**Six-axis robot arm for spot welding and heavy handling**

**Who needs it, and why**
- Car-body plants that run their own lines and repair their robots with their own fitters.
- They carry heavy welding guns and pressed parts between stations. A stopped arm stops the line.

**What it must do**
- Carry 210 kg at a reach of 2,674 mm, from the base's upright axis to the wrist centre.
- Hold a tool whose mass centre lies up to 580 mm from the wrist centre and 310 mm off the last axis.
- Axis speeds, base to tool: 115, 105, 113, 140, 133 and 200°/s.
- Turn a whole circle at the base. Bend the wrist 115° either way, and roll the forearm and the tool 320° either way.
- Repeat a position within ±0.2 mm.

**Limits**
- Mass: 1,090 kg.
- The base stands on a plinth of 1.2 × 0.8 m, with its connectors but without their plugs.
- Motor power: 18 kW in all.
- 5 to 45 °C, with weld spatter and dust.

**What it must fit**
- Tools bolt on with six M10 screws on a 125 mm circle, as in ISO 9409-1.
- The control cabinet exists. It has six 200 V servo amplifiers, 24 V brake outputs and a two-channel stop, and its cables arrive at floor level.

**Upkeep**
- Any one motor comes off on the line without opening another joint.
- If power fails, the arm stays where it is.
- A control fault must not drive the base, shoulder or elbow past its range unchecked.

**Volume and maker**
- 400 a year.
- The maker has sheet-metal, welding, turning, milling, grinding and gear shops, a paint line and assembly bays. It buys castings, forgings, mouldings, heat treatment, bearings, drives, hydraulics and electrical parts as the trade does.

# The design

**What 210 kg at 2.67 m asks**

The payload weighs 210 × 9.81 = 2,060 N. With the tool's mass centre 580 mm from the wrist centre, the wrist must hold 2,060 × 0.58 = 1.2 kN m. The last axis must hold 2,060 × 0.31 = 0.64 kN m.

I split the reach into 305 mm from the base axis to the shoulder, a 1,195 mm lower arm, and a forearm 1,175 mm long set 200 mm above the elbow. With the lower arm 80° forward this gives 305 + 1,195 sin 80° + √(1,175² + 200²) = 2,674 mm.

With the load at the flange, payload and arm together ask about 10.6 kN m of the shoulder. That figure shapes the machine.

**Three layout choices**

| Question | Options | Result |
|---|---|---|
| Who holds the shoulder's 10.6 kN m? | Motor alone | 10,600 / (248 × 0.85) = 50 N m at the motor; a 4.5 kW motor gives 28.6 |
| | Counterweight 0.5 m behind the shoulder | 10,000 / (9.81 × 0.5) = 2,040 kg, nearly twice the whole mass limit |
| | **Gas spring in the lower arm** | 42 kN × 0.246 m = 10.3 kN m at most, for about 28 kg |
| Where do the wrist motors go? | At the wrist | 3 × 7.1 kg adds 0.5 kN m at the shoulder |
| | **Behind the elbow** | About half of that at the shoulder, almost none at the elbow, and short leads; costs three concentric shafts |
| How do leads pass the base joint? | Motor on the axis | Blocks the middle |
| | **Motor beside it, hollow reducer** | Leaves an 86 mm bore for twelve leads |

**Spring and lower arm**

The spring is pinned to the swivel below the shoulder and to the arm 812 mm above it. It is longest with the arm about 14° back; leaning either way from there pushes its rod in. The lower arm is a hollow iron casting round it, flared at the foot because the rod swings there. Near its top the section is about 271 × 161 mm with 17 mm walls. About 6 kN m bends it there at full reach; on a section modulus near 700,000 mm³ that is under 10 MPa at rest, so stiffness and the spring's room set the size.

The spring has a price. It pushes to one side of the shoulder bearings and tilts them by an estimated 7.6 kN m, of 13.5 allowed. The controller therefore eases the base's acceleration at full reach.

**Six drives**

Each axis has a servo motor with a spring-applied brake and a cycloidal reducer whose own bearings carry the joint. Gearing is taken at 85% efficiency. A reducer bears 2.5 times its mean torque when starting, stopping or holding, and this caps each peak below.

| Axis | Motor | Ratio | Rated / peak, kN m | Need, kN m | Motor rpm at full speed |
|---|---|---|---|---|---|
| 1 | 4.5 kW | 156 | 3.8 / 7.85 | acceleration only | 3,000 |
| 2 | 4.5 kW | 248 | 6.0 / 15 | about 6; 7 with a long tool | 4,340 |
| 3 | 4.5 kW | 201 | 4.9 / 12.25 | about 4.7 with a long tool | 3,790 |
| 4 | 1.5 kW | 169 | 1.37 / 1.95 | 1.2 | 3,930 |
| 5 | 1.5 kW | 169 | 1.37 / 2.5 | 1.2 | 3,740 |
| 6 | 1.5 kW | 90 | 0.73 / 1.025 | 0.64 | 3,000 |

At full reach the inertia about the base axis is near 2,900 kg m². The first axis can then gain 7,850 / 2,900 = 2.7 rad/s² at most, before the controller eases it.

**A whole turn, and then a stop**

A fixed stop takes its own width out of the circle. Here a 50 mm finger under the swivel pushes a slide along a rail until the slide meets a urethane buffer. The slide travels 52 mm each way and the two half-fingers take 43, so the arm passes the half turn by 9 mm, or 2°. Shoulder and elbow have fixed lugs and buffers, also 2° beyond their ranges.

**Forearm and wrist**

The forearm is an aluminium tube, 146 mm across with a 9 mm wall. At its weakest section, near the root, it carries about 3.8 kN m. With a section modulus of 125,000 mm³ that is 30 MPa at rest. The elbow's peak torque would make it about 30 × 12.25 / 4.7 = 78 MPa, above the 60 or so that cast A356 stands for long, so a thicker wall or a lower peak has to be worked out. The barrel weighs about 7 kg; in iron it would weigh 19.

Aluminium grows more than the steel shafts inside: (21.5 − 12) × 10⁻⁶ × 695 mm × 40 K = 0.3 mm. Each long shaft therefore slides in a spline.

Mitre gears turn the two inner drives across the wrist, and three spur gears carry the last one past the bend. At 130° of bend the tilting housing clears the wrist's neck by 3 mm.

**Materials and processes at 400 a year**

| Pieces | Material | Process and what it asks |
|---|---|---|
| Base, swivel, lower arm, elbow, J4 housing, wrist body, tilting housing, rod eye | Ductile iron | Sand casting: 1.5° draft on most walls, 3 mm stock on most machined faces, room for cores |
| Forearm tube, J5 cover | Aluminium A356 | Sand casting, turned; captive washers under the tube's bolt heads |
| Oval cover; eye shields | Aluminium 6061-T6 | Laser and milling; turning |
| Spur and mitre gears | 16MnCr5 | Hobbed or milled, case-hardened, bores ground |
| Shafts, pins, tool flange, stop slide | 42CrMo4 | Turned or milled; shaft seats ground |
| Coupling, cartridges, cable tube, base stop, stop rail | C45 | Turned or milled |
| Front and rear covers, harness guide, bracket, straps, clamp plates, bearing plate | Mild steel S235 | Laser-cut, bent where needed |
| Battery board | FR4 | Etched; carries three lithium cells for the encoders |

Spigots centre the main bolted flanges. A diamond pin sets their angle without fighting the spigot.

**Bought parts**

Motors, reducers, gas spring, bearings, seals, buffers, keys, connectors and screws are bought.

**Leads**

Four sockets sit on the base's rear cover. The leads pass a rubber clamp, turn once under the drum and rise through the base joint. They lie loose for 1.7 m, so half a turn twists them by about 105° per metre. A sleeve then takes the upper axes' leads up the outside of the lower arm to the elbow. No lead runs along the forearm.

**Assembly and service**

1. Bolt down the base; fit its reducer, stop and swivel.
2. Build the spring and shoulder reducer into the lower arm on the bench, then hang the arm on the swivel.
3. Add elbow and forearm.
4. Fit the wrist body before the three wrist motors, while the shafts turn freely and find their splines. Then add the motors, the tilting housing with its reducers and gears, and the tool flange.
5. Lay the harness, fill with grease, charge the spring, set the zeros with pin gauges.

Every motor leaves backwards after two plugs and four screws. The wrist pinions are 78 mm across and pass their 95 mm spigot bores. A removed motor takes its brake along, so the fitter first secures the arm both ways: without a load, the spring can lift a lower arm that leans forward. Locks that bolt across shoulder, elbow and wrist must come with the robot for this; their size and seats have to be worked out.

**Check against the brief**

The changes I ask for are not yet in the model that follows; the stops of base, shoulder and elbow, the gas spring's stroke, the joint locks, the bracket's blend, the shoulder's drive, the forearm's wall, the tool flange and the mass hold up its release.

- **Payload:** not shown, even with the load at the flange: the shoulder needs about 6 of its rated 6.0 kN m, and from 5 to 45 °C the spring's force grows by 318 / 278 − 1 = 14%, up to 1.4 kN m. The worst pose has to be worked out at both temperatures, and the spring's charge or the drive changed to suit. With the longest tool the shoulder needs about 7 kN m in its worst pose, above its 6.0 rating but under its peak. Such holds must be short; to be tested. The elbow then needs 4.7 of its rated 4.9 kN m, too close to trust before the forearm is weighed. For longer holds the controller must close the shoulder's brake, which has to bear 7,000 / 248 = 28 N m.
- **Reach:** met, 2,674 mm.
- **Wrist loads:** met for holding. The reducers' life means are 780, 1,000 and 410 N m, so a duty that holds full moment all the time shortens their life. The longest tool also tilts the fourth axis's bearings by 2,060 × 0.85 = 1.75 kN m, and the wrist's own weight adds about 0.2, of 2.15 allowed. Lifting it at 1 m/s² uses up the rest, so the controller must cap acceleration with this tool, or the fourth reducer needs stronger bearings.
- **Speeds:** met by gearing without load, with no motor above 4,500 rpm. Rated torque ends at 1,500 rpm, so full speed and full load do not come together: at 133°/s the fifth axis has 1.37 × 1,500 / 3,740 = 0.55 kN m for long, of 1.2 needed. Whether short peaks cover the moves is still to be calculated; if not, the motors must grow beyond 18 kW, or the buyer be asked for less speed under load.
- **Turning ranges:** met: a whole turn, ±130° and ±360°.
- **Repeatability:** to be tested. Play in the J5 mitre pair is 0.16 mm at 32 mm radius; divided by 81, it moves the flange by 0.014 mm. In the base's gear pair it is 0.12 mm at 127.5 mm; divided by 46, that is 0.06 mm at the flange at full reach.
- **Mass:** missed. The links add up to about 1,185 kg, 9% over. The iron castings would have to lose 95 kg, and stiffness with it; can the buyer take 1,185 kg?
- **Plinth:** met, about 995 × 716 mm.
- **Power:** met, 3 × 4.5 + 3 × 1.5 = 18 kW.
- **Temperature, spatter, dust:** the splines take the growth; sleeve and seals are to be tested.
- **Tool fit:** the bolt circle is met. The 142 mm rim and 46 mm bore are not the standard's 160 and 80, so a tool that centres on those needs an adapter. The flange must be turned to both, and may get thicker for its own screws.
- **Cabinet:** power, brake and encoder leads all end at the base's sockets, but the match isn't shown. The buyer must say whether the amplifiers give 40 and 13 A, with 100 and 30 A for a second, and read these encoders.
- **Motor change:** each motor comes off without opening another joint, but not safely until the joint locks exist.
- **Power failure:** every motor has a brake; that each one holds its axis at full load is to be tested.
- **Overtravel:** missed. Buffers are in place on all three axes; their impact is to be tested. But at full speed and reach the base brings ½ × 2,900 × 2.0² = 5.8 kJ; over the 12 mm a buffer can give, that is 480 kN, and its M16 screw shears near 115. At the shoulder the payload alone brings ½ × 210 × 2.6² × 1.83² = 2.4 kJ, or 200 kN. At the elbow the longest tool brings ½ × 210 × 1.77² × 1.97² = 1.28 kJ, or 107 kN, and the forearm's own mass takes that past 115. All three need absorbers with a longer stroke on stronger fixings, and the base a stronger finger, slide and rail. The gas spring must then go in further: at the shoulder's forward stop it has 11 mm left, and another 2.5° uses them up.

One more weak spot is the blend where the spring's bracket joins the swivel's pedestal. I estimate 200 MPa there at the shoulder's peak torque, and the first castings need strain gauges. A crack there would take the spring from under the arm, so the blend must grow before patterns are cut; how far has to be worked out.

design.py (build123d, millimetres) builds the pieces and their assembly, and ends with product, the parts list, where each made piece names the folder of its shop programs. Its other words: bodies: what moves as one, the first standing still; joins: how the copies of a body hold; joints: a tree, each at 0 in the pose drawn; loops: pins that close a linkage; couples: gears, screws, belts and cables; followers: pushed along until they touch; cables: drawn only; order: each copy with the way it comes from, and how far; show: about six seconds of the product at work; stands: false if it is held, hung or bolted down; mounted: what a wall, door or bench holds; pushed: stays until it is moved on; yearly: how many are made in a year; spec: the ratings, loads, sizes and flows of such a product; drives: what moves each axis; tools: tool points with their payload. Part 1 of 4:

FILE: design.py
"""Six-axis robot for 210 kg, 2674 mm reach, with a gas spring inside its lower arm."""

import math
from bisect import bisect
from functools import cache
from itertools import accumulate
from typing import NamedTuple

from build123d import *


# ---------------------------------------------------------------- axes and pose
SHOULDER_X, SHOULDER_Z = -305, 670
ARM_LENGTH, ELBOW_LIFT, FOREARM_LENGTH, HAND_LENGTH = 1195, 200, 1175, 225
BASE_TURN, LEAN, RISE = 13, 15.6, 1.2  # base against swivel, lower arm back from upright, forearm above level

BASE = Rot(0, 0, BASE_TURN)
ARM = Pos(SHOULDER_X, 0, SHOULDER_Z) * Rot(0, LEAN, 0)
ELBOW = ARM * Pos(0, 0, ARM_LENGTH) * Rot(0, RISE - LEAN, 0)
FOREARM = ELBOW * Pos(0, 0, ELBOW_LIFT)
WRIST = FOREARM * Pos(-FOREARM_LENGTH, 0, 0)
SHOULDER, HEAD_FRAME = Pos(SHOULDER_X, 0, SHOULDER_Z), ARM * Pos(0, 0, ARM_LENGTH)
J1_RANGE, J2_RANGE, J3_RANGE, OVERRUN = (-180, 180), (-80, 60), (-66.5, 150), 2  # the stops meet so far beyond each range
BUFFER_D, BUFFER_HIGH, BUFFER_FLOOR = 50, 28, 11  # the stops' buffers, each on one M16 screw

# ---------------------------------------------------------------- shop sizes
STOCK = 3  # on cast faces that are machined
DRAFT = 1.5
LEAD = 1  # lead-in of seats and spigots
SLIP, G6, SNUG, PRESS, K5, S6 = 0.05, 0.03, 0.01, 0.02, 0.011, 0.025  # on the diameter: the first three off the shaft, the others on it
PITCH = {3: 0.5, 4: 0.7, 5: 0.8, 6: 1, 8: 1.25, 10: 1.5, 12: 1.75, 16: 2, 20: 2.5, 24: 3}
TAP_DRILL = {3: 2.5, 4: 3.3, 5: 4.2, 6: 5, 8: 6.8, 10: 8.5, 12: 10.2, 16: 14, 24: 21}
CLEAR = {3: 3.4, 4: 4.5, 5: 5.5, 6: 6.6, 8: 9, 10: 11, 12: 13.5, 16: 17.5, 20: 22}
HEAD = {3: 5.5, 4: 7, 5: 8.5, 6: 10, 8: 13, 10: 16, 12: 18, 16: 24, 20: 30}  # ISO 4762
WASHER = {8: (16, 2), 12: (24, 2.5)}  # diameter and thickness
DOWEL = {6: 16, 10: 24}  # length of a diamond pin
WAYS = {"+X": (1, 0, 0), "-X": (-1, 0, 0), "+Y": (0, 1, 0), "-Y": (0, -1, 0), "+Z": (0, 0, 1), "-Z": (0, 0, -1)}
MIDDLE = ((0, 0),)
STANDING = (Align.CENTER, Align.CENTER, Align.MIN)


# ---------------------------------------------------------------- drawing tools
def on(way, x=0, y=0, z=0):
    """The plane through a point that faces this way."""
    return Plane((x, y, z), x_dir=(0, 1, 0) if "X" in way else (1, 0, 0), z_dir=WAYS[way])


def at(way, x=0, y=0, z=0, turn=0):
    """Stands a piece's z axis this way, turned about it."""
    return Location(on(way, x, y, z)) * Rot(0, 0, turn)


def polar(r, angle):
    return r * math.cos(math.radians(angle)), r * math.sin(math.radians(angle))


def ring(r, angles, start=0):
    """Spots on a circle: a number of evenly spaced ones, or those at the angles given."""
    angles = [360 * k / angles for k in range(angles)] if isinstance(angles, int) else angles
    return tuple(polar(r, start + a) for a in angles)


def grid(us, vs):
    return tuple((u, v) for u in us for v in vs)


def turned_spots(spots, u, v, angle):
    return tuple(tuple((Pos(u, v) * Rot(0, 0, angle) * Pos(*spot)).position)[:2] for spot in spots)


def both_sides(half):
    """The corners of an outline that is symmetric about its first axis."""
    return [*half, *((p[0], -p[1], *p[2:]) for p in reversed(half))]


def outline(corners):
    """A face through corners (u, v); a third number rounds that corner."""
    points, spans = [Vector(*c[:2]) for c in corners], []
    for k, corner in enumerate(corners):
        p = points[k]
        if len(corner) < 3 or not corner[2]:
            spans.append((p, None, p))
            continue
        back, ahead = (points[k - 1] - p).normalized(), (points[(k + 1) % len(points)] - p).normalized()
        half = math.acos(back.dot(ahead)) / 2
        reach, depth = corner[2] / math.tan(half), corner[2] / math.sin(half) - corner[2]
        spans.append((p + back * reach, p + (back + ahead).normalized() * depth, p + ahead * reach))
    edges = []
    for (start, crown, end), following in zip(spans, spans[1:] + spans[:1]):
        if crown:
            edges.append(Edge.make_three_point_arc(start, crown, end))
        if (following[0] - end).length > 1e-6:
            edges.append(Edge.make_line(end, following[0]))
    face = Face(Wire(edges))
    return face if face.normal_at().Z > 0 else -face


def box(u0, u1, v0, v1, r=0):
    return [(u0, v0, r), (u1, v0, r), (u1, v1, r), (u0, v1, r)]


def inset(corners, by):
    """The same outline with every side moved inward."""
    points = [Vector(*c[:2]) for c in corners]
    hand = math.copysign(1, sum(a.cross(b).Z for a, b in zip(points, points[1:] + points[:1])))
    moved = []
    for k, corner in enumerate(corners):
        a, b = (points[k] - points[k - 1]).normalized(), (points[(k + 1) % len(points)] - points[k]).normalized()
        p = points[k] + Vector(-a.Y - b.Y, a.X + b.X) * (hand * by / (1 + a.dot(b)))
        r = corner[2] if len(corner) > 2 else 0
        moved.append((p.X, p.Y, r and max(r - by * math.copysign(1, hand * a.cross(b).Z), 1)))
    return moved


def spun(profile, plane=Plane.XY, mode=Mode.ADD):
    """Revolves a profile of (radius, height) about the plane's normal."""
    upright = Plane(plane.origin, x_dir=plane.x_dir, z_dir=-plane.y_dir)
    revolve(upright * outline(profile), Axis(plane.origin, plane.z_dir), mode=mode)


def rod(d, z0, z1, plane=Plane.XY, mode=Mode.ADD):
    spun([(0, z0), (d / 2, z0), (d / 2, z1), (0, z1)], plane, mode)


def slab(corners, plane, height, mode=Mode.ADD):
    extrude(plane * outline(corners), height, dir=plane.z_dir, mode=mode)


def drafted(corners, plane, height, edge=0, draft=DRAFT):
    """A block that narrows from the plane by its draft, with its far edge rounded."""
    top = inset(corners, height * math.tan(math.radians(draft)))
    block = Solid.make_loft([(plane * outline(corners)).outer_wire(), (plane.offset(height) * outline(top)).outer_wire()], ruled=True)
    return block.fillet(edge, block.faces().sort_by(Axis(plane.origin, plane.z_dir))[-1].edges()) if edge else block


class Seat(NamedTuple):
    """A machined round: its floor lies on the plane, and it is so deep up to its mouth. A plain face has no depth."""
    plane: Plane
    d: float
    depth: float = 0
    inner: float = 0  # nothing is left to cut inside this diameter
    fit: bool = False  # H7, with a lead-in
    spots: tuple = MIDDLE
    over: float = STOCK + 1  # rough metal above the mouth

    def cutters(self):
        r, top = self.d / 2, self.depth + self.over
        wall = [(r, self.depth - LEAD), (r + LEAD, self.depth), (r + LEAD, top)] if self.fit else [(r, top)]
        return copies_at([(self.inner / 2, 0), (r, 0), *wall, (self.inner / 2, top)], self.plane, self.spots)


class Flat(NamedTuple):
    """A machined square round a bore, with round corners."""
    plane: Plane
    half: float
    r: float
    bore: float

    def cutters(self):
        return [Solid.extrude(self.plane * outline(box(-self.half, self.half, -self.half, self.half, self.r)), self.plane.z_dir * (STOCK + 1))]


class Holes(NamedTuple):
    """Holes drilled into the plane: "plain", "tap" (d and depth are the thread's) or "ream"."""
    plane: Plane
    spots: tuple
    d: float
    depth: float
    kind: str = "plain"
    through: bool = False

    @property
    def drill(self):
        return TAP_DRILL[self.d] if self.kind == "tap" else self.d

    @property
    def drilled(self):
        return self.depth + (3 * PITCH[self.d] if self.kind == "tap" else 1 if self.through else 0)

    def cutters(self):
        r, pilot = self.d / 2, self.drill / 2
        step = [(r, -self.depth), (pilot, -self.depth)] if self.kind == "tap" else []
        tip = [(r, -self.depth - 1), (0, -self.depth - 1)] if self.through else [*step, (pilot, -self.drilled), (0, -self.drilled - 0.6 * pilot)]
        return copies_at([(0, 0.5), (r, 0.5), *tip], self.plane, self.spots)

    def heads(self, above=0):
        """Where the screws' heads bear, this far above the plane."""
        return [Location(self.plane) * Pos(u, v, above) for u, v in self.spots]

    def threads(self):
        ends = zip(self.heads(), self.heads(-self.depth))
        return [{"male": False, "d": self.d, "pitch": PITCH[self.d], "from": list(a.position), "to": list(b.position)} for a, b in ends]


def tapped(plane, spots, d, depth, through=False):
    return Holes(plane, spots, d, depth, "tap", through)


def cleared(plane, spots, screw, depth):
    return Holes(plane, spots, CLEAR[screw], depth, through=True)


def dowel(plane, spots, d, through=0):
    """A diamond pin clocks a flange that its spigot centres; half of the pin stands in each side"""
    return Holes(plane, spots, d, through or DOWEL[d] / 2 + 2, "ream", through > 0)


def zeroing(plane):
    """A gauge with two pins fits a pair of these, one on each side of a joint, only at the axis's reference angle"""
    return Holes(plane, MIDDLE, 6, 7, "ream")


def stop_lug(buffer, turned, inner, outer):
    """The outline of the lug that a buffer at (radius, angle) meets after it has turned so far"""
    r, angle = buffer
    away = math.copysign(1, turned)
    face = angle + turned + away * math.degrees(math.asin(BUFFER_D / 2 / r))
    return [polar(inner, face), (*polar(outer, face), 4), (*polar(outer, face + 8 * away), 8), polar(inner, face + 24 * away)]


def flipped(corners):
    """The same spots or corners, seen from the other side of their plane."""
    return tuple((u, -v, *r) for u, v, *r in corners)


def copies_at(profile, plane, spots):
    tool = Solid.revolve(Plane.XZ * outline(profile), 360, Axis.Z)
    return [tool.moved(Location(plane) * Pos(u, v)) for u, v in spots]


def machine(work):
    """Cuts seats and holes into the part that is being built."""
    for feature in work.values() if isinstance(work, dict) else work:
        add(feature.cutters(), mode=Mode.SUBTRACT, clean=False)


# ================================================================ base
PLATE_R, PLATE_HALF, PLATE_TOP, UNDERSIDE, FOOT_R = 426, 358, 32, 4, 366
DRUM_R, DRUM_TOP, DRUM_BORE, DRUM_LIP = 232, 200, 372, 52
BOX_TOP, BOX_FLOOR, SILL = 180, 18, 55
FRONT_X, FRONT_HALF, FRONT_LID_X = -478, 126, -288
REAR_X, REAR_STEP, REAR_HALF, NECK_HALF, REAR_LID_X = 486, 356, 322, 176, 300
PAD_TOP, PAD_ANGLES = 36, (43.5, 136.5, 223.5, 316.5)
FLOOR_BOLTS = ring(388, [a + side for a in PAD_ANGLES for side in (-10, 10)])
J1_CASE_BOLTS, J1_OUTLET_Z = ring(212, 16, 11.25), 182
STOP_X, STOP_TRAVEL, SLIDE_LENGTH = 268, 52, 76  # the sliding stop of J1, on the rear box
STOP_BUFFERS = grid((STOP_X,), [side * (STOP_TRAVEL + SLIDE_LENGTH / 2 + BUFFER_D / 2) for side in (-1, 1)])
RAIL_SCREWS = grid((-23.5, 23.5), (-75, -25, 25, 75))
FRONT_BOX = both_sides([(FRONT_X, -FRONT_HALF, 8), (-222, -FRONT_HALF, 60), (-146, -168, 8)])
REAR_BOX = both_sides([(104, -197, 8), (184, -NECK_HALF, 90), (REAR_STEP, -NECK_HALF, 16), (REAR_STEP, -REAR_HALF, 8), (REAR_X, -REAR_HALF, 8)])
FRONT_ROOM = box(FRONT_X + 20, FRONT_LID_X - 18, 22 - FRONT_HALF, FRONT_HALF - 22, 10)
REAR_ROOM = both_sides([(REAR_LID_X + 12, 22 - NECK_HALF, 10), (REAR_STEP + 22, 22 - NECK_HALF, 24), (REAR_STEP + 22, 22 - REAR_HALF, 10), (REAR_X - 20, 22 - REAR_HALF, 10)])
FRONT_GAP, REAR_GAP = 80, 200  # half widths of the openings behind the covers
FRONT_LID_SCREWS = grid((FRONT_X + 16, FRONT_LID_X - 10), (15 - FRONT_HALF, FRONT_HALF - 15))
REAR_LID_SCREWS = (*grid((REAR_STEP + 16, REAR_X - 17), (15 - REAR_HALF, REAR_HALF - 15)), *grid((REAR_LID_X + 10,), (15 - NECK_HALF, NECK_HALF - 15)))
BOARD_X, BOARD_HOLES = -392, grid((-40, 40), (-40, 40))
RELIEF_X, EARTH = 356, (425, -210)  # the leads' clamp and the earth screw, on the rear box's floor
BASE_WORK = {
    "feet": Seat(on("-Z"), 2 * PLATE_R + 6, inner=2 * FOOT_R - 6),
    "drum face": Seat(on("+Z", z=DRUM_TOP), 2 * DRUM_R + 6, inner=DRUM_BORE - 12),
    "reducer bore": Seat(on("+Z", z=DRUM_TOP - DRUM_LIP - 1), DRUM_BORE, DRUM_LIP + 1, DRUM_BORE - 12, fit=True, over=1),
    "bolt pads": Seat(on("+Z", z=PAD_TOP), 42, spots=FLOOR_BOLTS),
    "floor bolts": cleared(on("+Z", z=PAD_TOP), FLOOR_BOLTS, 20, PAD_TOP),
    "reducer bolts": tapped(on("+Z", z=DRUM_TOP), J1_CASE_BOLTS, 16, 32),
    "edge holes": tapped(on("+Z", z=PLATE_TOP), grid((-66, -22, 22, 66), (20 - PLATE_HALF, PLATE_HALF - 20)), 8, PLATE_TOP - UNDERSIDE, True),
    "drains": cleared(on("+Z", z=BOX_FLOOR), ((-325, 0), (328, 80)), 8, BOX_FLOOR - UNDERSIDE),
    "floor dowels": Holes(on("+Z", z=PAD_TOP + 1.5), ring(358, PAD_ANGLES[1::2]), 16, PAD_TOP + 1.5 - UNDERSIDE, through=True),
    "dowel": dowel(on("+Z", z=DRUM_TOP), ring(212, (180,)), 10),
    "zero": zeroing(on("+Y", 0, DRUM_R + 1, J1_OUTLET_Z)),
    "outlet way": Holes(on("-Y", 0, -DRUM_R - 3, J1_OUTLET_Z), MIDDLE, TAP_DRILL[8], DRUM_R + 3 - DRUM_BORE / 2, through=True),  # old grease leaves the J1 reducer here
    "outlet": tapped(on("-Y", 0, -DRUM_R - 3, J1_OUTLET_Z), MIDDLE, 8, 12),
    "rail": tapped(on("+Z", STOP_X, 0, BOX_TOP), RAIL_SCREWS, 6, 18),
    "buffers": tapped(on("+Z", z=BOX_TOP), STOP_BUFFERS, 16, 27),
    "front lid": tapped(on("+Z", z=BOX_TOP), FRONT_LID_SCREWS, 6, 13),
    "rear lid": tapped(on("+Z", z=BOX_TOP), REAR_LID_SCREWS, 6, 13),
    "board": tapped(on("+Z", BOARD_X, 0, BOX_FLOOR), BOARD_HOLES, 3, 7),
    "earth": tapped(on("+Z", z=BOX_FLOOR), (EARTH,), 6, BOX_FLOOR - UNDERSIDE, True),  # its seat is masked from the paint
}


@cache
def base_outer():
    floor = on("+Z", z=UNDERSIDE)
    with BuildPart() as base:
        spun([(0, UNDERSIDE), (PLATE_R, UNDERSIDE), (PLATE_R - 1, PLATE_TOP, 7), (DRUM_R + 9, PLATE_TOP, 30), (DRUM_R, DRUM_TOP + STOCK), (0, DRUM_TOP + STOCK)])
        spun([(FOOT_R, UNDERSIDE), (FOOT_R + 1, -STOCK), (PLATE_R - 1, -STOCK), (PLATE_R, UNDERSIDE)])
        flats = both_sides([(-20, -PLATE_HALF + 1), (UNDERSIDE, -PLATE_HALF), (PLATE_TOP, -PLATE_HALF + 1), (DRUM_TOP + 20, -PLATE_HALF + 8)])
        slab([(v, u) for u, v in flats], on("+X", -500), 1000, Mode.INTERSECT)
        pad = both_sides([(*polar(290, -17), 20), (*polar(418, -15), 16), (*polar(423, -5), 60)])
        add([drafted(pad, on("+Z", z=PLATE_TOP - 1), PAD_TOP + 2.5 - PLATE_TOP, draft=45).rotate(Axis.Z, angle) for angle in PAD_ANGLES])
        add(drafted(box(-15, 15, -DRUM_R - 5.5, 10 - DRUM_R, 6), on("+Z", z=70), J1_OUTLET_Z + 13 - 70, 2, 1.25))
        add([drafted(corners, floor, BOX_TOP - UNDERSIDE, 3) for corners in (FRONT_BOX, REAR_BOX)])
        add(drafted(box(DRUM_R, REAR_STEP + 20, -REAR_HALF + 1, REAR_HALF - 1), floor, BOX_FLOOR - UNDERSIDE, 3))
    return base.part


@cache
def base_rooms():
    """The drum, the two boxes and the cable tunnels between them."""
    lip, top = DRUM_TOP - DRUM_LIP, on("-Z", z=BOX_TOP + 1)
    with BuildPart() as rooms:
        spun([(0, -10), (DRUM_R - 12, -10), (DRUM_R - 18, lip, 12), (DRUM_BORE / 2 - STOCK, lip), (DRUM_BORE / 2 - STOCK, DRUM_TOP + 10), (0, DRUM_TOP + 10)])
        add([drafted(room, top, BOX_TOP + 1 - BOX_FLOOR, 6, 1) for room in (FRONT_ROOM, REAR_ROOM)])
        slab(box(-140, 140, 40, 135, 20), on("+X", 100), REAR_LID_X - 70)
        slab(box(-85, 85, 40, 135, 20), on("+X", FRONT_LID_X - 40), 230)
        slab(box(-FRONT_GAP, FRONT_GAP, SILL, BOX_TOP + 1), on("+X", FRONT_X - 5), 40)
        slab(box(-REAR_GAP, REAR_GAP, SILL - 15, BOX_TOP + 1), on("+X", REAR_X - 35), 40)
    return rooms.part


def make_base():
    with BuildPart() as base:
        add(base_outer())
        add(base_rooms(), mode=Mode.SUBTRACT)
        machine(BASE_WORK)
    return base.part


# ================================================================ swivel
J1_FACE, DECK_LOW, DECK_TOP, HUB_TOP, J1_MOTOR_Z = 266, 282, 322, 375, 385
J1_PILOT, J1_RING_R, GEAR_ROOM_TOP = 272, 188, 352
J1_MODULE, J1_PINION_TEETH, J1_GEAR_TEETH = 3, 25, 85
J1_MOTOR_Y = J1_MODULE * (J1_PINION_TEETH + J1_GEAR_TEETH) / 2
J1_CARRIER_BOLTS = ring(162, [202.5 + 22.5 * k for k in range(10)])
J1_SUNK_BOLTS, J1_SINK_Z = ring(162, (63, 117)), J1_MOTOR_Z - 22  # under the motor's flange
TUBE_D, TUBE_PILOT, TUBE_SCREWS = 100, 106, ring(61, 4, 0)
DECK = [(-85, -266, 20), (150, -244, 10), (172, -262, 8), (238, -250, 8), (254, -187, 10), (318, -84, 150), (312, 90, 160), (170, 280, 120), (-140, 280, 100), (-290, 100, 80), (-290, -130, 80)]
HUB = [(-120, -226, 70), (190, -222, 110), (311, -82, 140), (304, 86, 150), (164, 274, 110), (-136, 274, 90), (-280, 96, 70), (-280, -110, 70)]
CHEEK_R, CHEEK_NEAR, CHEEK_FAR, J2_FACE, J2_MOTOR_Y, SHROUD_BORE = 203, -42, 160, 34, 100, 378
PEDESTAL = [(-470, 590), (-478, 490, 30), (-400, 400, 60), (-290, 330), (-250, 300), (-112, 300), (-112, 640)]
STOP_LUG = [(-440, 600), (-505, 562, 10), (-532, 530, 6), (-556, 556, 5), (-557, 512, 10), (-494, 436, 30), (-360, 363), (-300, 400)]
ROD_Y, LOWER_PIN, EAR_R, EYE_GAP = -215, (-385, 430), 62, 64
EAR_OUT, EAR_IN, PIN_HEAD_Y = -287, -135, -270
PIN_D, PIN_NECK, PIN_HEAD, PIN_SCREWS = 35, 45, 72, ring(29, 6)
# Behind the ears the gas spring's bracket runs into the pedestal, and one blend goes round both
BRACKET = [(-408, -272, -125, 336, 440), (-340, -272, -20, 326, 424), (-240, -256, -10, 306, 374), (-95, -236, -10, 290, 336)]  # x, y from and to, z from and to
PEDESTAL_BLEND = 12
DECK_POCKETS = ((-32, 98, 268), (114, 21, 242), (222, 24, 228), (294, 29, 232))  # start, sweep, outer radius
DECK_CORES = ring(J1_RING_R + 32, (160, 180, 200))  # round pockets; the ribs between them carry the pedestal on to the J1 ring
J2_CARRIER_BOLTS = ring(112, 12)
GUIDE_Y, GUIDE_SCREWS = -20, grid((200, 250), (24,))
DOG_X, DOG_SCREWS = -257, grid((0,), (-45, 45))
J2_BUFFER = (232, 120)  # radius and angle on the arm's inner side; it meets the cheek's front lug and a rear one
REAR_LUG = stop_lug(J2_BUFFER, -J2_RANGE[1] - OVERRUN, CHEEK_R - 10, 256)
LARGE_MOTOR_BOLTS, SMALL_MOTOR_BOLTS = ring(100, 4, 45), ring(57.5, 4, 45)
LARGE_SPIGOT, SMALL_SPIGOT = 114.3, 95


def shoulder(way, y):
    return on(way, SHOULDER_X, y, SHOULDER_Z)


def pivot_work(x, z, outside, inside):
    """The seats of one balancer pin, through two ears."""
    near, far = ROD_Y - EYE_GAP / 2, ROD_Y + EYE_GAP / 2
    return {
        "pin recess": Seat(on("-Y", x, PIN_HEAD_Y, z), PIN_HEAD + 1, PIN_HEAD_Y - outside),
        "pin neck": Seat(on("-Y", x, far, z), PIN_NECK, far - PIN_HEAD_Y, fit=True, over=1),
        "pin bore": Seat(on("-Y", x, inside, z), PIN_D, inside - far, fit=True, over=1),
        "pin screws": tapped(on("-Y", x, PIN_HEAD_Y, z), PIN_SCREWS, 6, 13),
    }


SWIVEL_WORK = {
    "J1 face": Seat(on("-Z", z=J1_FACE), 2 * J1_RING_R + 8, inner=J1_PILOT - 12),
    "J1 pilot": Seat(on("-Z", z=J1_FACE + 12), J1_PILOT, 12, J1_PILOT - 12, fit=True, over=1),
    "bolt faces": Seat(on("+Z", z=HUB_TOP - 2), 36, spots=J1_CARRIER_BOLTS),
    "bolt sinks": Seat(on("+Z", z=J1_SINK_Z), 26, J1_MOTOR_Z - J1_SINK_Z, spots=J1_SUNK_BOLTS, over=1),
    "tube face": Seat(on("+Z", z=HUB_TOP - 2), 140, inner=TUBE_PILOT - 12),
    "tube bore": Seat(on("+Z", z=GEAR_ROOM_TOP - 1), TUBE_PILOT, HUB_TOP - 1 - GEAR_ROOM_TOP, TUBE_PILOT - 12, fit=True, over=1),
    "J1 motor face": Flat(on("+Z", 0, J1_MOTOR_Y, J1_MOTOR_Z), 94, 20, LARGE_SPIGOT),
    "J1 motor bore": Seat(on("+Z", 0, J1_MOTOR_Y, J1_MOTOR_Z - 8), LARGE_SPIGOT, 8, LARGE_SPIGOT - 12, fit=True, over=1),
    "J2 face": Seat(shoulder("-Y", J2_FACE), 270, 4, 90, fit=True, over=1),
    "J2 motor face": Seat(shoulder("+Y", J2_MOTOR_Y), 276, inner=LARGE_SPIGOT - 12),
    "J2 motor bore": Seat(shoulder("+Y", J2_MOTOR_Y - 8), LARGE_SPIGOT, 8, LARGE_SPIGOT - 12, fit=True, over=1),
    "J2 bolt sinks": Seat(shoulder("+Y", J2_MOTOR_Y - 18), 26, 18, spots=J2_CARRIER_BOLTS, over=1),
    **pivot_work(*LOWER_PIN, EAR_OUT, ROD_Y + 60),
    "J1 bolts": cleared(on("+Z", z=HUB_TOP - 2), J1_CARRIER_BOLTS, 16, HUB_TOP - 2 - J1_FACE),
    "J1 sunk bolts": cleared(on("+Z", z=J1_SINK_Z), J1_SUNK_BOLTS, 16, J1_SINK_Z - J1_FACE),
    "tube screws": tapped(on("+Z", z=HUB_TOP - 2), TUBE_SCREWS, 6, 13),
    "J1 motor bolts": tapped(on("+Z", 0, J1_MOTOR_Y, J1_MOTOR_Z), LARGE_MOTOR_BOLTS, 12, 21),
    "J2 bolts": cleared(shoulder("+Y", J2_MOTOR_Y - 18), J2_CARRIER_BOLTS, 16, J2_MOTOR_Y - 18 - J2_FACE),
    "J2 motor bolts": tapped(shoulder("+Y", J2_MOTOR_Y), LARGE_MOTOR_BOLTS, 12, 21),
    "shroud drains": tapped(shoulder("+Y", 62), ring(156, 4, 45), 8, 24, True),  # outside the reducer's seal; they clamp the casting on the mill
    "J1 grease": tapped(on("+Z", z=HUB_TOP), ring(105, (250, 340)), 8, HUB_TOP - GEAR_ROOM_TOP, True),
    "deck holes": tapped(on("+Z", z=DECK_TOP), ((-70, -250), (205, -238)), 8, DECK_TOP - DECK_LOW, True),
    "guide": tapped(on("+Z", 0, GUIDE_Y, HUB_TOP), GUIDE_SCREWS, 8, 14),
    "dog": tapped(on("-Z", DOG_X, 0, DECK_LOW), DOG_SCREWS, 12, 21),
    "J1 dowel": dowel(on("-Z", z=J1_FACE), ring(162, (200,)), 10),
    "J2 dowel": dowel(shoulder("-Y", J2_FACE), ring(112, (15,)), 10),
    "J1 zero": zeroing(on("+Y", 0, 280, DECK_LOW + 18)),
    "J2 zero": Holes(shoulder("+Y", 62), ring(149, (180,)), 6, 24, "ream", True),  # a pin passes into the reducer's case when the arm stands upright
    "lug hole": Holes(on("-Y", -511, CHEEK_NEAR + 2, 520), MIDDLE, 22, 60, through=True),
}


@cache
def cheek():
    """The drum round J2; its far rim slopes back toward the top and leaves the motor's hub standing."""
    with BuildPart() as drum:
        spun([(0, CHEEK_NEAR), (CHEEK_R - 4, CHEEK_NEAR, 2), (CHEEK_R - 2, 40, 30), (CHEEK_R + 2, 56, 30), (CHEEK_R, CHEEK_FAR, 10), (0, CHEEK_FAR)], shoulder("+Y", 0))
        slab([(CHEEK_FAR + 20, 570), (68, 800, 120), (68, 900), (CHEEK_FAR + 20, 900)], on("+X", SHOULDER_X - 250), 500, Mode.SUBTRACT)
        rod(300, 50, J2_MOTOR_Y + STOCK + 2, shoulder("+Y", 0))
    return drum.part


@cache
def swivel_outer():
    with BuildPart() as swivel:
        add(drafted(HUB, on("+Z", z=DECK_TOP - 4), HUB_TOP - DECK_TOP + 4, 12, 28))
        loft([on("+X", x) * outline(box(*sizes, 14)) for x, *sizes in BRACKET])
        add([drafted(PEDESTAL, on("-Y", y=60), 60 - CHEEK_NEAR - 4, 6), drafted(flipped(PEDESTAL), on("+Y", y=60), CHEEK_FAR - 72, 6)])
        fillet(swivel.edges(Select.NEW).filter_by_position(Axis.Z, HUB_TOP - 1, SHOULDER_Z), PEDESTAL_BLEND)
        add(drafted(DECK, on("+Z", z=DECK_LOW), DECK_TOP - DECK_LOW, 3))
        spun([(0, J1_FACE - STOCK), (J1_RING_R, J1_FACE - STOCK), (J1_RING_R + 2, DECK_LOW + 2), (0, DECK_LOW + 2)])
        add(drafted(box(-92, 92, -92, 92, 28), on("+Z", 0, J1_MOTOR_Y, DECK_TOP - 2), J1_MOTOR_Z + STOCK - DECK_TOP + 2, draft=2))
        add(cheek())
        add(drafted(STOP_LUG, on("-Y", y=20), 18 - CHEEK_NEAR, 3))
        add(drafted(REAR_LUG, shoulder("-Y", 20), 18 - CHEEK_NEAR, 3))
        spun([(0, -EAR_IN), (EAR_R + 2, -EAR_IN, 4), (EAR_R, -EAR_OUT, 5), (0, -EAR_OUT)], on("-Y", LOWER_PIN[0], 0, LOWER_PIN[1]))
    return swivel.part


@cache
def swivel_rooms():
    """The gear room over J1, the pockets under the deck, and the hollows of the cheek and between the ears."""
    x, z = LOWER_PIN
    with BuildPart() as rooms:
        spun([(0, J1_FACE - 10), (J1_PILOT / 2 - STOCK, J1_FACE - 10), (J1_PILOT / 2 - STOCK, J1_FACE + 11), (J1_PILOT / 2 + 2, J1_FACE + 16), (J1_PILOT / 2 + 2, GEAR_ROOM_TOP, 4),
              (TUBE_PILOT / 2 - STOCK, GEAR_ROOM_TOP), (TUBE_PILOT / 2 - STOCK, HUB_TOP + 10), (0, HUB_TOP + 10)])
        spun([(0, DECK_LOW + 14), (LARGE_SPIGOT / 2 - STOCK, DECK_LOW + 14, 6), (LARGE_SPIGOT / 2 - STOCK, J1_MOTOR_Z + 10), (0, J1_MOTOR_Z + 10)], on("+Z", y=J1_MOTOR_Y))
        for start, sweep, outer in DECK_POCKETS:
            pocket = outline([(J1_RING_R + 4, DECK_LOW - 1), (outer, DECK_LOW - 1), (outer - 18, HUB_TOP - 24, 8), (J1_RING_R + 6, HUB_TOP - 24, 8)])
            revolve((Plane.XZ * pocket).rotate(Axis.Z, start), Axis.Z, sweep)
        add(copies_at([(0, DECK_LOW - 1), (24, DECK_LOW - 1), (18, HUB_TOP - 24, 8), (0, HUB_TOP - 24)], Plane.XY, DECK_CORES))
        shroud, hub = SHROUD_BORE / 2, 141
        spun([(0, CHEEK_NEAR - 10), (shroud, CHEEK_NEAR - 10), (shroud - 1, J2_FACE + 4, 6), (hub + 2, J2_FACE + 4), (hub, J2_FACE - 4), (48, J2_FACE - 4), (48, J2_MOTOR_Y - 12),
              (LARGE_SPIGOT / 2 - STOCK, J2_MOTOR_Y - 9), (LARGE_SPIGOT / 2 - STOCK, J2_MOTOR_Y + STOCK), (hub - 7, J2_MOTOR_Y + STOCK), (hub - 4, 62, 6), (shroud - 6, 62, 5), (shroud - 3, CHEEK_FAR + 10), (0, CHEEK_FAR + 10)], shoulder("+Y", 0))
        add(drafted([(-420, -462, 10), (-335, -385, 14), (-135, -385, 14), (-135, -535, 10), (-270, -440, 230)], on("+Y", y=-20), CHEEK_FAR + 30, draft=0))
        slab([(-385, 300), (-385, 385, 10), (-335, 398, 10), (-298, 378, 10), (-298, 300)], on("-Y", y=-104), 58)
        slot = [(x - 110, z + 100), (x - 110, z - 80), (x + 80, z - 80, 78), (x + 80, z + 20), (x + 130, z + 100)]
        slab(slot, on("-Y", y=ROD_Y + EYE_GAP / 2 + 2), EYE_GAP + 4)
        rod(PIN_NECK - 3, -ROD_Y - EYE_GAP / 2 - 5, -ROD_Y - EYE_GAP / 2 + 2, on("-Y", x, 0, z), Mode.SUBTRACT)
    return rooms.part


def make_swivel():
    with BuildPart() as swivel:
        add(swivel_outer())
        add(swivel_rooms(), mode=Mode.SUBTRACT)
        machine(SWIVEL_WORK)
    return swivel.part


# ================================================================ lower arm: z runs from J2 to J3, x to the rear
ARM_PARTING, DISC_R, DISC_IN, DISC_OUT, J2_BORE, J2_FLOOR = -175, 188, -48, -118, 310, -92
HEAD_R, HEAD_IN, J3_FACE, J3_POCKET_R = 160, -143, -180, 146
DISH_FLOOR, DISH_R, BOLT_FACE, BOLT_GROUPS = -210, 134, -213, (90, 210, 330)
# Under the head the inner side stands back for the J4 motor's plug, which sweeps past it when the elbow folds back
# z, front, rear, outer side, inner side; how square the section is at the outer front, outer rear and inside
ARM_ROWS = [(-110, -250, 228, -312, -54, 2.3, 5, 3.2), (40, -285, 223, -312, -54, 2.3, 5, 3.2), (150, -320, 217, -312, -54, 2.3, 5, 3.2), (220, -302, 213, -311, -56, 2.3, 5, 3.2),
            (310, -244, 207, -310, -66, 2.3, 5, 3.2), (430, -191, 199, -309, -82, 2.4, 5, 3.2), (590, -152, 188, -307, -106, 2.6, 5, 3.2), (750, -127, 177, -305, -128, 3, 5, 3.2),
            (870, -102, 169, -304, -143, 3.4, 5, 3.4), (970, -96, 163, -302, -147, 3.6, 5, 3.6), (1060, -112, 158, -292, -148, 4, 5, 4), (1130, -143, 158, -270, -148, 5, 5.5, 5),
            (1195, -162, 162, -247, -148, 7, 7, 6)]
ARM_ROOM = [(-130, -240, 210, -295, -110, 2.3, 5, 4), (40, -266, 205, -295, -110, 2.3, 5, 4), (150, -290, 199, -295, -106, 2.3, 5, 4), (220, -272, 195, -294, -90, 2.4, 5, 3.4),
            (310, -222, 189, -293, -89, 2.5, 5, 3.2), (430, -172, 181, -292, -100, 2.55, 5, 3.2), (590, -134, 170, -290, -123, 2.6, 5, 3.2), (750, -110, 159, -288, -144, 3, 5, 3.2),
            (870, -85, 151, -287, -159, 3.4, 5, 3.4), (960, -77, 145, -284, -162, 3.6, 5, 3.6), (1000, -62, 130, -272, -165, 3.4, 4, 3.4), (1020, -25, 95, -250, -169, 3, 3, 3)]
MOUTH_Z, MOUTH_SLANT = 70, 20.5  # the skirt's mouth: its height over J2, and its fall to the rear
MOUTH = [(-400, 0), (-158, 0, 45), (-124, -62, 30), (-40, -80), (-40, -400), (-400, -400)]
WINDOW = box(-54, 44, 154, 236, 20)
UPPER_PIN, VALVE_HOLE = (66, 812), (68, 430)
J2_CASE_BOLTS = ring(170, 24, 7.5)
J3_SMALL_BOLTS = ring(110, [c + 10 * k for c in BOLT_GROUPS for k in range(-3, 4)])
J3_LARGE_BOLTS = ring(84, [c + a for c in BOLT_GROUPS for a in (-11, 11)])
CLAMP_X, CLAMP_FACE = -14, -312
LOWER_CLAMP_Z, UPPER_CLAMP_Z = 375, 975
PLATE_SCREWS = (*grid((CLAMP_X,), (LOWER_CLAMP_Z + 55, LOWER_CLAMP_Z + 115)), *grid((CLAMP_X,), (UPPER_CLAMP_Z - 22, UPPER_CLAMP_Z + 22)))
LIFTING_EYE, ARM_LUG = (178, ARM_LENGTH + 108), 256
DISC_BOSSES = ((-76, 86), (-112, -88), (85, -85))
J3_BUFFER, HORN_TOP = (200, 252), -118  # radius and angle on the elbow; it meets two horns on the arm's head


def arm_head(way, y):
    return on(way, 0, y, ARM_LENGTH)


ARM_WORK = {
    "J2 face": Seat(on("+Y", y=DISC_IN), 2 * DISC_R + 6, inner=J2_BORE - 12),
    "J2 bore": Seat(on("+Y", y=J2_FLOOR + 2), J2_BORE, DISC_IN - J2_FLOOR - 2, J2_BORE - 12, fit=True, over=1),
    "head face": Seat(arm_head("+Y", HEAD_IN), 2 * HEAD_R + 6, inner=2 * J3_POCKET_R - 14),
    "J3 pocket": Seat(arm_head("+Y", J3_FACE + 4), 2 * J3_POCKET_R, HEAD_IN - J3_FACE - 4, 236),  # the reducer's case turns in it
    "J3 face": Seat(arm_head("+Y", J3_FACE), 250, 4, 132, fit=True, over=1),
    "bolt face": Seat(arm_head("-Y", BOLT_FACE), 2 * DISH_R + 4, inner=128),
    "clamp pads": Seat(on("-Y", y=CLAMP_FACE), 44, spots=PLATE_SCREWS),
    "buffer face": Seat(on("+Y", y=DISC_IN), BUFFER_D + 16, spots=flipped([polar(*J2_BUFFER)])),
    **pivot_work(*UPPER_PIN, CLAMP_FACE, ROD_Y + 60),
    "J2 bolts": tapped(on("+Y", y=DISC_IN), J2_CASE_BOLTS, 12, 23),
    "small bolts": cleared(arm_head("-Y", BOLT_FACE), J3_SMALL_BOLTS, 10, J3_FACE - BOLT_FACE),
    "large bolts": cleared(arm_head("-Y", BOLT_FACE), J3_LARGE_BOLTS, 16, J3_FACE - BOLT_FACE),
    "clamp screws": tapped(on("-Y", y=CLAMP_FACE), PLATE_SCREWS, 6, 12),
    "J2 grease": tapped(on("-Y", y=DISC_OUT - 4), DISC_BOSSES, 8, J2_FLOOR - DISC_OUT + 4, True),
    "J3 grease": tapped(arm_head("-Y", DISH_FLOOR - 3), ((38, 26),), 8, J3_FACE - DISH_FLOOR + 3, True),
    "buffer": tapped(on("+Y", y=DISC_IN), flipped([polar(*J2_BUFFER)]), 16, 27),
    "J2 dowel": dowel(on("+Y", y=DISC_IN), ring(170, (90,)), 10),
    "J3 dowel": dowel(arm_head("+Y", J3_FACE), ring(110, (90,)), 10),
    "zero": zeroing(on("+X", HEAD_R + 1, HEAD_IN - 10, ARM_LENGTH)),
    "outer skirt hole": tapped(on("-Y", y=CLAMP_FACE + 2), ((115, 96),), 8, 22, True),
    "inner skirt hole": tapped(on("+Y", y=-56), ((-177, -159),), 12, 52, True),
    "valve hole": Holes(on("-Y", y=CLAMP_FACE), (VALVE_HOLE,), 25, 30, through=True),  # the gas spring is charged through it
    "lifting eye": Holes(on("-Y", LIFTING_EYE[0], ARM_PARTING - 16, LIFTING_EYE[1]), MIDDLE, 25, 32, through=True),
}


def arm_section(z, front, rear, outer, inner, n_front, n_rear, n_in):
    """Two curves that meet at the parting and lean away from it by twice the draft. n: 2 is an ellipse, 6 nearly square."""
    x, half, edges, count = (front + rear) / 2, (rear - front) / 2, [], 12
    for high, powers in ((outer - ARM_PARTING, (n_rear, n_front)), (inner - ARM_PARTING, (n_in, n_in))):
        lean, fine = 2 * math.tan(math.radians(DRAFT)) * abs(high), []
        for k in range(401):
            c, s, n = math.cos(k * math.pi / 400), math.sin(k * math.pi / 400), powers[k > 200]
            rise = abs(s) ** (2 / n) if 0 < k < 400 else 0
            fine.append(Vector(x + (half - lean * rise) * math.copysign(abs(c) ** (2 / n), c), ARM_PARTING + high * rise, z))
        run = [0, *accumulate((b - a).length for a, b in zip(fine, fine[1:]))]
        marks = [(bisect(run, s := run[-1] * k / count) - 1, s) for k in range(1, count)]
        points = [fine[0], *(fine[i] + (fine[i + 1] - fine[i]) * ((s - run[i]) / (run[i + 1] - run[i])) for i, s in marks), fine[-1]]
        ways = [Vector(-lean, way * high, 0).normalized() * (run[-1] / count) for way in (1, -1)]
        edges.append(Edge.make_spline(points, ways, parameters=list(range(count + 1)), scale=False))
    return Wire(edges)


def evened(rows, count):
    """Rows at even steps, on curves that pass through the given ones and never overshoot them."""
    steps = [math.hypot(b[0] - a[0], max(abs(v - u) for u, v in zip(a[1:5], b[1:5]))) for a, b in zip(rows, rows[1:])]
    rates = [[(v - u) / h for u, v in zip(a, b)] for a, b, h in zip(rows, rows[1:], steps)]
    slopes = [rates[0], *([2 * p * q / (p + q) if p * q > 0 else 0 for p, q in zip(a, b)] for a, b in zip(rates, rates[1:])), rates[-1]]
    out = []
    for i in range(count):
        s, k = i * sum(steps) / (count - 1), 0
        while k < len(steps) - 1 and s > steps[k]:
            s, k = s - steps[k], k + 1
        t, h = s / steps[k], steps[k]
        out.append([(1 + 2 * t) * (1 - t) ** 2 * a + t * (1 - t) ** 2 * h * p + t * t * (3 - 2 * t) * b + t * t * (t - 1) * h * q for a, b, p, q in zip(rows[k], rows[k + 1], slopes[k], slopes[k + 1])])
    return out


def mouth_plane():
    """Across the skirt's mouth; its normal runs down the slant."""
    along, down = polar(1, MOUTH_SLANT)
    return Plane((0, 0, MOUTH_Z), x_dir=(0, 1, 0), z_dir=(along, 0, -down))


@cache
def arm_skin():
    """Skirt, neck and round head in one loft; the head's outer side slopes in toward its crown."""
    z, front, rear, outer, inner, *fullness = ARM_ROWS[-1]
    crown = [(z + polar(rear, a)[1], polar(front, a)[0], polar(rear, a)[0], outer + polar(24, a)[1], inner, *fullness) for a in (15, 30, 45, 60, 72, 82)]
    return Solid.make_loft([arm_section(*row) for row in evened(ARM_ROWS + crown, 34)])


@cache
def arm_disc():
    with BuildPart() as disc:
        spun([(0, -DISC_IN - STOCK), (DISC_R, -DISC_IN - STOCK), (DISC_R - 1, -DISC_OUT - 18, 16), (DISC_R - 34, -DISC_OUT, 30), (0, -DISC_OUT)], on("-Y"))
        add(drafted([(100, -150), (212, -66), (190, 10), (100, 10)], on("-Y", y=DISC_IN - 10), 44, 6))
        add(copies_at([(0, -4), (19, -4), (14, 4), (0, 4)], on("-Y", y=DISC_OUT), DISC_BOSSES))
        add(copies_at([(0, -30), (22, -30), (12, -4, 3), (0, -4)], on("-Y", y=DISC_OUT), ((-164, -15),)))
        add(copies_at([(0, -4), (27, -4), (22, 5), (0, 5)], on("-Y", y=DISC_OUT), MIDDLE))
    return disc.part


@cache
def arm_bosses():
    """What stands on the skin: the head's rim, the lifting eye, the lugs, and the pads of pin and clamps."""
    x, z = LIFTING_EYE
    eye = [(50, z + 26), (x + 30, z + 26, 24), (x + 22, z - 30, 22), (150, z - 40), (120, z - 80)]
    lug = [(203, 130), (ARM_LUG, 155, 14), (ARM_LUG, 195, 14), (203, 228)]
    with BuildPart() as bosses:
        spun([(0, ARM_PARTING), (HEAD_R + 1, ARM_PARTING), (HEAD_R, HEAD_IN + STOCK), (0, HEAD_IN + STOCK)], arm_head("+Y", 0))
        for corners, near, far in ((eye, 15, 15), (lug, 100, 25)):
            add(drafted(corners, on("-Y", y=ARM_PARTING), near, 4, 3))
            add(drafted(flipped(corners), on("+Y", y=ARM_PARTING), far, 4, 3))
        for turned in (OVERRUN - J3_RANGE[0], -OVERRUN - J3_RANGE[1]):
            for inner, top in ((J3_POCKET_R + 4, HEAD_IN - 4), (HEAD_R + 10, HORN_TOP)):
                horn = stop_lug(J3_BUFFER, turned, inner, 212)
                add([drafted(flipped(horn), arm_head("+Y", ARM_PARTING), top - ARM_PARTING), drafted(horn, arm_head("-Y", ARM_PARTING), 6, draft=10)])
        add(copies_at([(0, -30), (BUFFER_D / 2 + 8, -30), (BUFFER_D / 2 + 4, STOCK), (0, STOCK)], ARM_WORK["buffer"].plane, ARM_WORK["buffer"].spots))
        add(copies_at([(0, -26), (27, -26), (19, STOCK), (0, STOCK)], on("-Y", y=CLAMP_FACE), PLATE_SCREWS))
        add(copies_at([(0, -24), (62, -24), (52, 0, 4), (0, 0)], on("-Y", y=CLAMP_FACE), (UPPER_PIN,)))
    return bosses.part


@cache
def arm_room():
    """The hollow that the gas spring swings in, with the bosses of its pin standing into it."""
    pin = on("-Y", UPPER_PIN[0], ROD_Y, UPPER_PIN[1])
    with BuildPart() as room:
        add(Solid.make_loft([arm_section(*row) for row in evened(ARM_ROOM, 20)]))
        side = EYE_GAP / 2
        spun([(0, side + 2), (48, side + 2, 4), (54, 110), (0, 110)], pin, Mode.SUBTRACT)
        spun([(0, 2 - side), (PIN_NECK / 2 - 1.5, 2 - side), (PIN_NECK / 2 - 1.5, -side - 2), (42, -side - 2, 4), (48, -110), (0, -110)], pin, Mode.SUBTRACT)
    return room.part


@cache
def arm_pockets():
    """The dish in the head, with a pad under each group of bolts, and the recesses of the two reducers."""
    pad = drafted(both_sides([(66, -30, 8), (94, -66, 8), (132, -76), (150, -30)]), arm_head("-Y", DISH_FLOOR + 1), DISH_FLOOR + 1 - BOLT_FACE + STOCK, draft=15)
    with BuildPart() as pockets:
        spun([(0, -DISH_FLOOR), (DISH_R + 4, -DISH_FLOOR, 8), (DISH_R + 16, 320), (0, 320)], arm_head("-Y", 0))
        add(copies_at([(0, -1), (14, -1), (11, 3), (0, 3)], arm_head("-Y", DISH_FLOOR), ARM_WORK["J3 grease"].spots), mode=Mode.SUBTRACT)
        add([pad.rotate(Axis((0, 0, ARM_LENGTH), WAYS["-Y"]), angle) for angle in BOLT_GROUPS], mode=Mode.SUBTRACT)
        wall = J3_POCKET_R - STOCK
        spun([(0, J3_FACE - 2), (66, J3_FACE - 2), (69, J3_FACE + 4), (120, J3_FACE + 4), (123, J3_FACE + 4 + STOCK), (wall - 1, J3_FACE + 4 + STOCK), (wall + 0.5, HEAD_IN + 20), (0, HEAD_IN + 20)], arm_head("+Y", 0))
        spun([(0, J2_FLOOR), (J2_BORE / 2 - STOCK - 1.5, J2_FLOOR), (J2_BORE / 2 - STOCK + 0.5, DISC_IN + 10), (0, DISC_IN + 10)], on("+Y"))
    return pockets.part


@cache
def arm_solid():
    with BuildPart() as arm:
        add(arm_skin())
        slab(MOUTH, mouth_plane().offset(-450), 800, Mode.SUBTRACT)
        add(arm_bosses())
    return arm.part


@cache
def arm_casting():
    with BuildPart() as arm:
        add(arm_solid())
        add(arm_room(), mode=Mode.SUBTRACT)
        slab(WINDOW, on("-Y", y=-250), 100, Mode.SUBTRACT)
        add(arm_disc())
        add(arm_pockets(), mode=Mode.SUBTRACT)
    return arm.part


def make_lower_arm():
    with BuildPart() as arm:
        add(arm_casting())
        machine(ARM_WORK)
    return arm.part


# ================================================================ elbow housing: origin on J3, the forearm's axis above it
ELBOW_R, ELBOW_FACE, J3_BORE, J3_FLOOR, J3_MOTOR_Y, ELBOW_FAR = 171, -112, 284, -61, -30, 85
CASE_FRONT, CASE_REAR, CASE_HALF, CASE_TOP, CASE_BORE, ROOT_R = -168, -45, 108, 356, 164, 123
WRIST_MODULE, WRIST_PINION_TEETH, WRIST_GEAR_TEETH, MOTOR_SPREAD = 2, 37, 77, 27
MOTOR_REACH = WRIST_MODULE * (WRIST_PINION_TEETH + WRIST_GEAR_TEETH) / 2
J4_MOTOR, J5_MOTOR = ring(MOTOR_REACH, (90 + MOTOR_SPREAD, 90 - MOTOR_SPREAD))
WRIST_MOTORS = (J4_MOTOR, J5_MOTOR, (0, 0))
J3_CASE_BOLTS, ROOT_BOLTS = ring(152, 16, 11.25), ring(108, 16, 11.25)
PAD_X = -196
MOTOR_HOUSE = [(PAD_X, 58, 8), (PAD_X, -128, 14), (-10, -166, 60), (140, -135, 70), (140, 138, 70), (-120, 138), (-168, 72)]
CROWN_SCREWS = grid((-140, -90), (0,))
PINION_ROOM = -128  # the pinions' pockets end here, well behind the root bolts' holes
ROOT_DOWEL, SIDE_BOSS = ring(108, (157.5,)), on("-Y", CASE_FRONT + 12, -CASE_HALF - 4, ELBOW_LIFT + 78)


def gear_case(way, x):
    return on(way, x, 0, ELBOW_LIFT)

ELBOW_WORK = {
    "J3 face": Seat(on("-Y", y=ELBOW_FACE), 2 * ELBOW_R + 6, inner=J3_BORE - 12),
    "J3 bore": Seat(on("-Y", y=J3_FLOOR - 2), J3_BORE, J3_FLOOR - 2 - ELBOW_FACE, J3_BORE - 12, fit=True, over=1),
    "buffer face": Seat(on("-Y", y=ELBOW_FACE), BUFFER_D + 16, spots=(polar(*J3_BUFFER),)),
    "J3 motor face": Flat(on("+Y", y=J3_MOTOR_Y), 93, 35, LARGE_SPIGOT),
    "J3 motor bore": Seat(on("+Y", y=J3_MOTOR_Y - 6), LARGE_SPIGOT, 6, LARGE_SPIGOT - 12, fit=True, over=1),
    "root face": Seat(gear_case("-X", CASE_FRONT), 2 * ROOT_R + 6, inner=CASE_BORE - 12),
    "root bore": Seat(gear_case("-X", CASE_FRONT + 16), CASE_BORE, 16, CASE_BORE - 12, fit=True, over=1),
    "motor faces": Seat(gear_case("+X", CASE_REAR), 140, inner=SMALL_SPIGOT - 12, spots=WRIST_MOTORS[:2]),
    "J6 motor face": Flat(gear_case("+X", CASE_REAR), 54, 20, SMALL_SPIGOT),
    "J6 motor bore": Seat(gear_case("+X", CASE_REAR - 6), SMALL_SPIGOT, 6, over=1),
    "motor bores": Seat(gear_case("+X", CASE_REAR - 6), SMALL_SPIGOT, 6, SMALL_SPIGOT - 12, fit=True, spots=WRIST_MOTORS[:2], over=1),
    "J3 bolts": tapped(on("-Y", y=ELBOW_FACE), J3_CASE_BOLTS, 12, 23),
    "J3 motor bolts": tapped(on("+Y", y=J3_MOTOR_Y), LARGE_MOTOR_BOLTS, 12, 20),
    "root bolts": tapped(gear_case("-X", CASE_FRONT), ROOT_BOLTS, 12, 22),
    "motor bolts": tapped(gear_case("+X", CASE_REAR), tuple((y + u, z + v) for y, z in WRIST_MOTORS for u, v in SMALL_MOTOR_BOLTS), 8, 15),
    "buffer": tapped(on("-Y", y=ELBOW_FACE), (polar(*J3_BUFFER),), 16, 27),
    "J3 dowel": dowel(on("-Y", y=ELBOW_FACE), ring(152, (90,)), 10),
    "root dowel": dowel(gear_case("-X", CASE_FRONT), ROOT_DOWEL, 10),
    "zero": zeroing(on("+X", ELBOW_R, ELBOW_FACE + 9)),
    "side screw": tapped(SIDE_BOSS, MIDDLE, 8, 12),
    "accessory pad": tapped(on("-X", PAD_X), (*grid((40, 68), (-4, 24)), *grid((12, 42), (-48,))), 8, 14),
    "crown": tapped(on("+Z", z=CASE_TOP), CROWN_SCREWS, 8, 12),
    "J3 grease": tapped(on("+Y", y=J3_MOTOR_Y + STOCK), grid((-106, 106), (-40, 40)), 8, J3_MOTOR_Y + STOCK - J3_FLOOR, True),
    "gear grease": tapped(on("+Y", -125, CASE_HALF, ELBOW_LIFT + 30), MIDDLE, 8, 30, True),
    "gear vent": tapped(on("+Z", z=CASE_TOP), ((-82, J5_MOTOR[0]),), 8, 12, True),
}


@cache
def elbow_outer():
    front, rear = CASE_FRONT - STOCK, CASE_REAR + STOCK
    top = CASE_TOP - ELBOW_LIFT
    crown, motor_plate = ([(-CASE_HALF, 20), (CASE_HALF, 20), (CASE_HALF, top, r), (-CASE_HALF, top, r)] for r in (54, 16))
    with BuildPart() as elbow:
        spun([(0, -4), (ELBOW_R - 3, -4, 6), (ELBOW_R - 3, 85), (ELBOW_R, 95), (ELBOW_R, STOCK - ELBOW_FACE), (0, STOCK - ELBOW_FACE)], on("-Y"))
        slab(box(CASE_REAR - 10, 200, 143, 200), on("-Y", y=20), 76, Mode.SUBTRACT)
        add(drafted(flipped(MOTOR_HOUSE), on("+Y", y=-6), ELBOW_FAR + 6, 6, 0.5))
        spun([(0, front), (ROOT_R, front), (ROOT_R, front + 25, 4), (ROOT_R - 12, front + 35, 12), (ROOT_R - 14, rear, 6), (0, rear)], gear_case("+X", 0))
        slab(crown, gear_case("+X", front + 2), rear - front - 2)
        slab(motor_plate, gear_case("+X", CASE_REAR - 24), 24 + STOCK)
        slab([(-150, 60), (-150, 170), (-50, 225), (55, 150), (20, 60)], on("-Y", y=-56), 42)
        lug = turned_spots([(140, -48), (J3_BUFFER[0] + 29, -24), (J3_BUFFER[0] + 29, 24), (140, 48)], 0, 0, J3_BUFFER[1])
        slab([(*corner, 22) for corner in lug], on("-Y", y=ELBOW_FACE + 56), 56 + STOCK)
        spun([(0, -8), (12, -8), (11, 0), (0, 0)], SIDE_BOSS)
    return elbow.part


@cache
def elbow_rooms():
    """The reducer's recess, the motor's pocket and the gear room."""
    with BuildPart() as rooms:
        spun([(0, J3_MOTOR_Y + 20), (LARGE_SPIGOT / 2 - STOCK, J3_MOTOR_Y + 20), (LARGE_SPIGOT / 2 - STOCK, J3_FLOOR), (J3_BORE / 2 - STOCK, J3_FLOOR), (J3_BORE / 2 - STOCK, ELBOW_FACE - 10), (0, ELBOW_FACE - 10)], on("+Y"))
        add(drafted(box(-119, 119, -119, 104, 40), on("-Y", y=ELBOW_FAR + 10), ELBOW_FAR + 10 - J3_MOTOR_Y - STOCK, 3))
        spun([(0, CASE_FRONT - 12), (CASE_BORE / 2 - STOCK, CASE_FRONT - 12), (CASE_BORE / 2 - STOCK, CASE_FRONT + 14), (86, CASE_FRONT + 14), (86, CASE_REAR - 24, 6), (0, CASE_REAR - 24)], gear_case("+X", 0))
        add(copies_at([(0, PINION_ROOM), (SMALL_SPIGOT / 2 - STOCK, PINION_ROOM, 6), (SMALL_SPIGOT / 2 - STOCK, CASE_REAR + 12), (0, CASE_REAR + 12)], gear_case("+X", 0), WRIST_MOTORS))
    return rooms.part


def make_elbow_housing():
    with BuildPart() as elbow:
        add(elbow_outer())
        add(elbow_rooms(), mode=Mode.SUBTRACT)
        machine(ELBOW_WORK)
    return elbow.part


# ================================================================ forearm and J4 housing: z runs forward from over J3
TUBE_R, TUBE_WALL, ROOT_FLANGE, TIP, TIP_FLANGE, TIP_R = 73, 9, 18, 863, 17, 117
ROOT, AHEAD = -CASE_FRONT, FOREARM * at("-X")
ROOT_BEARING, ROOT_SEAL, TIP_SEAL = ROOT - 5, 185, 832  # a seal at each end keeps the grease out of the tube
J4_RECESS, J4_BORE, J4_SHOULDER, J4_NOSE, J4_FACE = 186, 152, 883, 942, 946
TIP_BOLTS, J4_CASE_BOLTS, TIP_DOWEL = ring(105, 12, 15), ring(85, 24), ring(105, (180,))
PLATE_D, PLATE_BORE, BEARING_PLATE_THICK, BEARING_PLATE_SCREWS = 110, 73, 4, ring(49, 4, 45)  # it keeps the J4 bearing's outer ring on its shoulder
BARREL = [(TUBE_R + 22, ROOT + ROOT_FLANGE + 3), (TUBE_R, ROOT + ROOT_FLANGE + 6, 19), (TUBE_R, TIP - TIP_FLANGE - 6, 19), (TUBE_R + 22, TIP - TIP_FLANGE - 3)]  # as cast
TUBE_OUTSIDE = [(CASE_BORE / 2 - SLIP - LEAD, ROOT_BEARING), (CASE_BORE / 2 - SLIP, ROOT_BEARING + LEAD), (CASE_BORE / 2 - SLIP, ROOT), (ROOT_R, ROOT), (ROOT_R, ROOT + ROOT_FLANGE), (BARREL[0][0], ROOT + ROOT_FLANGE),
                *BARREL, (BARREL[0][0], TIP - TIP_FLANGE), (TIP_R, TIP - TIP_FLANGE), (TIP_R, TIP),
                (J4_RECESS / 2 - SLIP / 2, TIP), (J4_RECESS / 2 - SLIP / 2, TIP + 3.5 - LEAD), (J4_RECESS / 2 - SLIP / 2 - LEAD, TIP + 3.5)]
# Each seat has a lead-in and a shoulder
TIP_SEAT = [(36 + LEAD, TIP_SEAL + 8), (36, TIP_SEAL + 8 - LEAD), (36, TIP_SEAL)]
ROOT_SEATS = [(36, ROOT_SEAL + 8), (36, ROOT_BEARING + 16 + LEAD), (36 + LEAD, ROOT_BEARING + 16), (40 - PRESS / 2, ROOT_BEARING + 16), (40 - PRESS / 2, ROOT_BEARING + LEAD), (40 + LEAD, ROOT_BEARING)]
TUBE_CORE = [(32, TIP_SEAL), (32, TIP_SEAL - 5), (54, TIP_SEAL - 5, 5), (TUBE_R - TUBE_WALL, TIP_SEAL - 20, 12), (TUBE_R - TUBE_WALL, ROOT_SEAL + 36, 12), (50, ROOT_SEAL + 14, 5), (32, ROOT_SEAL + 14), (32, ROOT_SEAL + 8)]
TUBE_INSIDE = [(TUBE_R - TUBE_WALL, TIP + 3.5), (TUBE_R - TUBE_WALL, TIP_SEAL + 8, 3), *TIP_SEAT, *TUBE_CORE, *ROOT_SEATS]
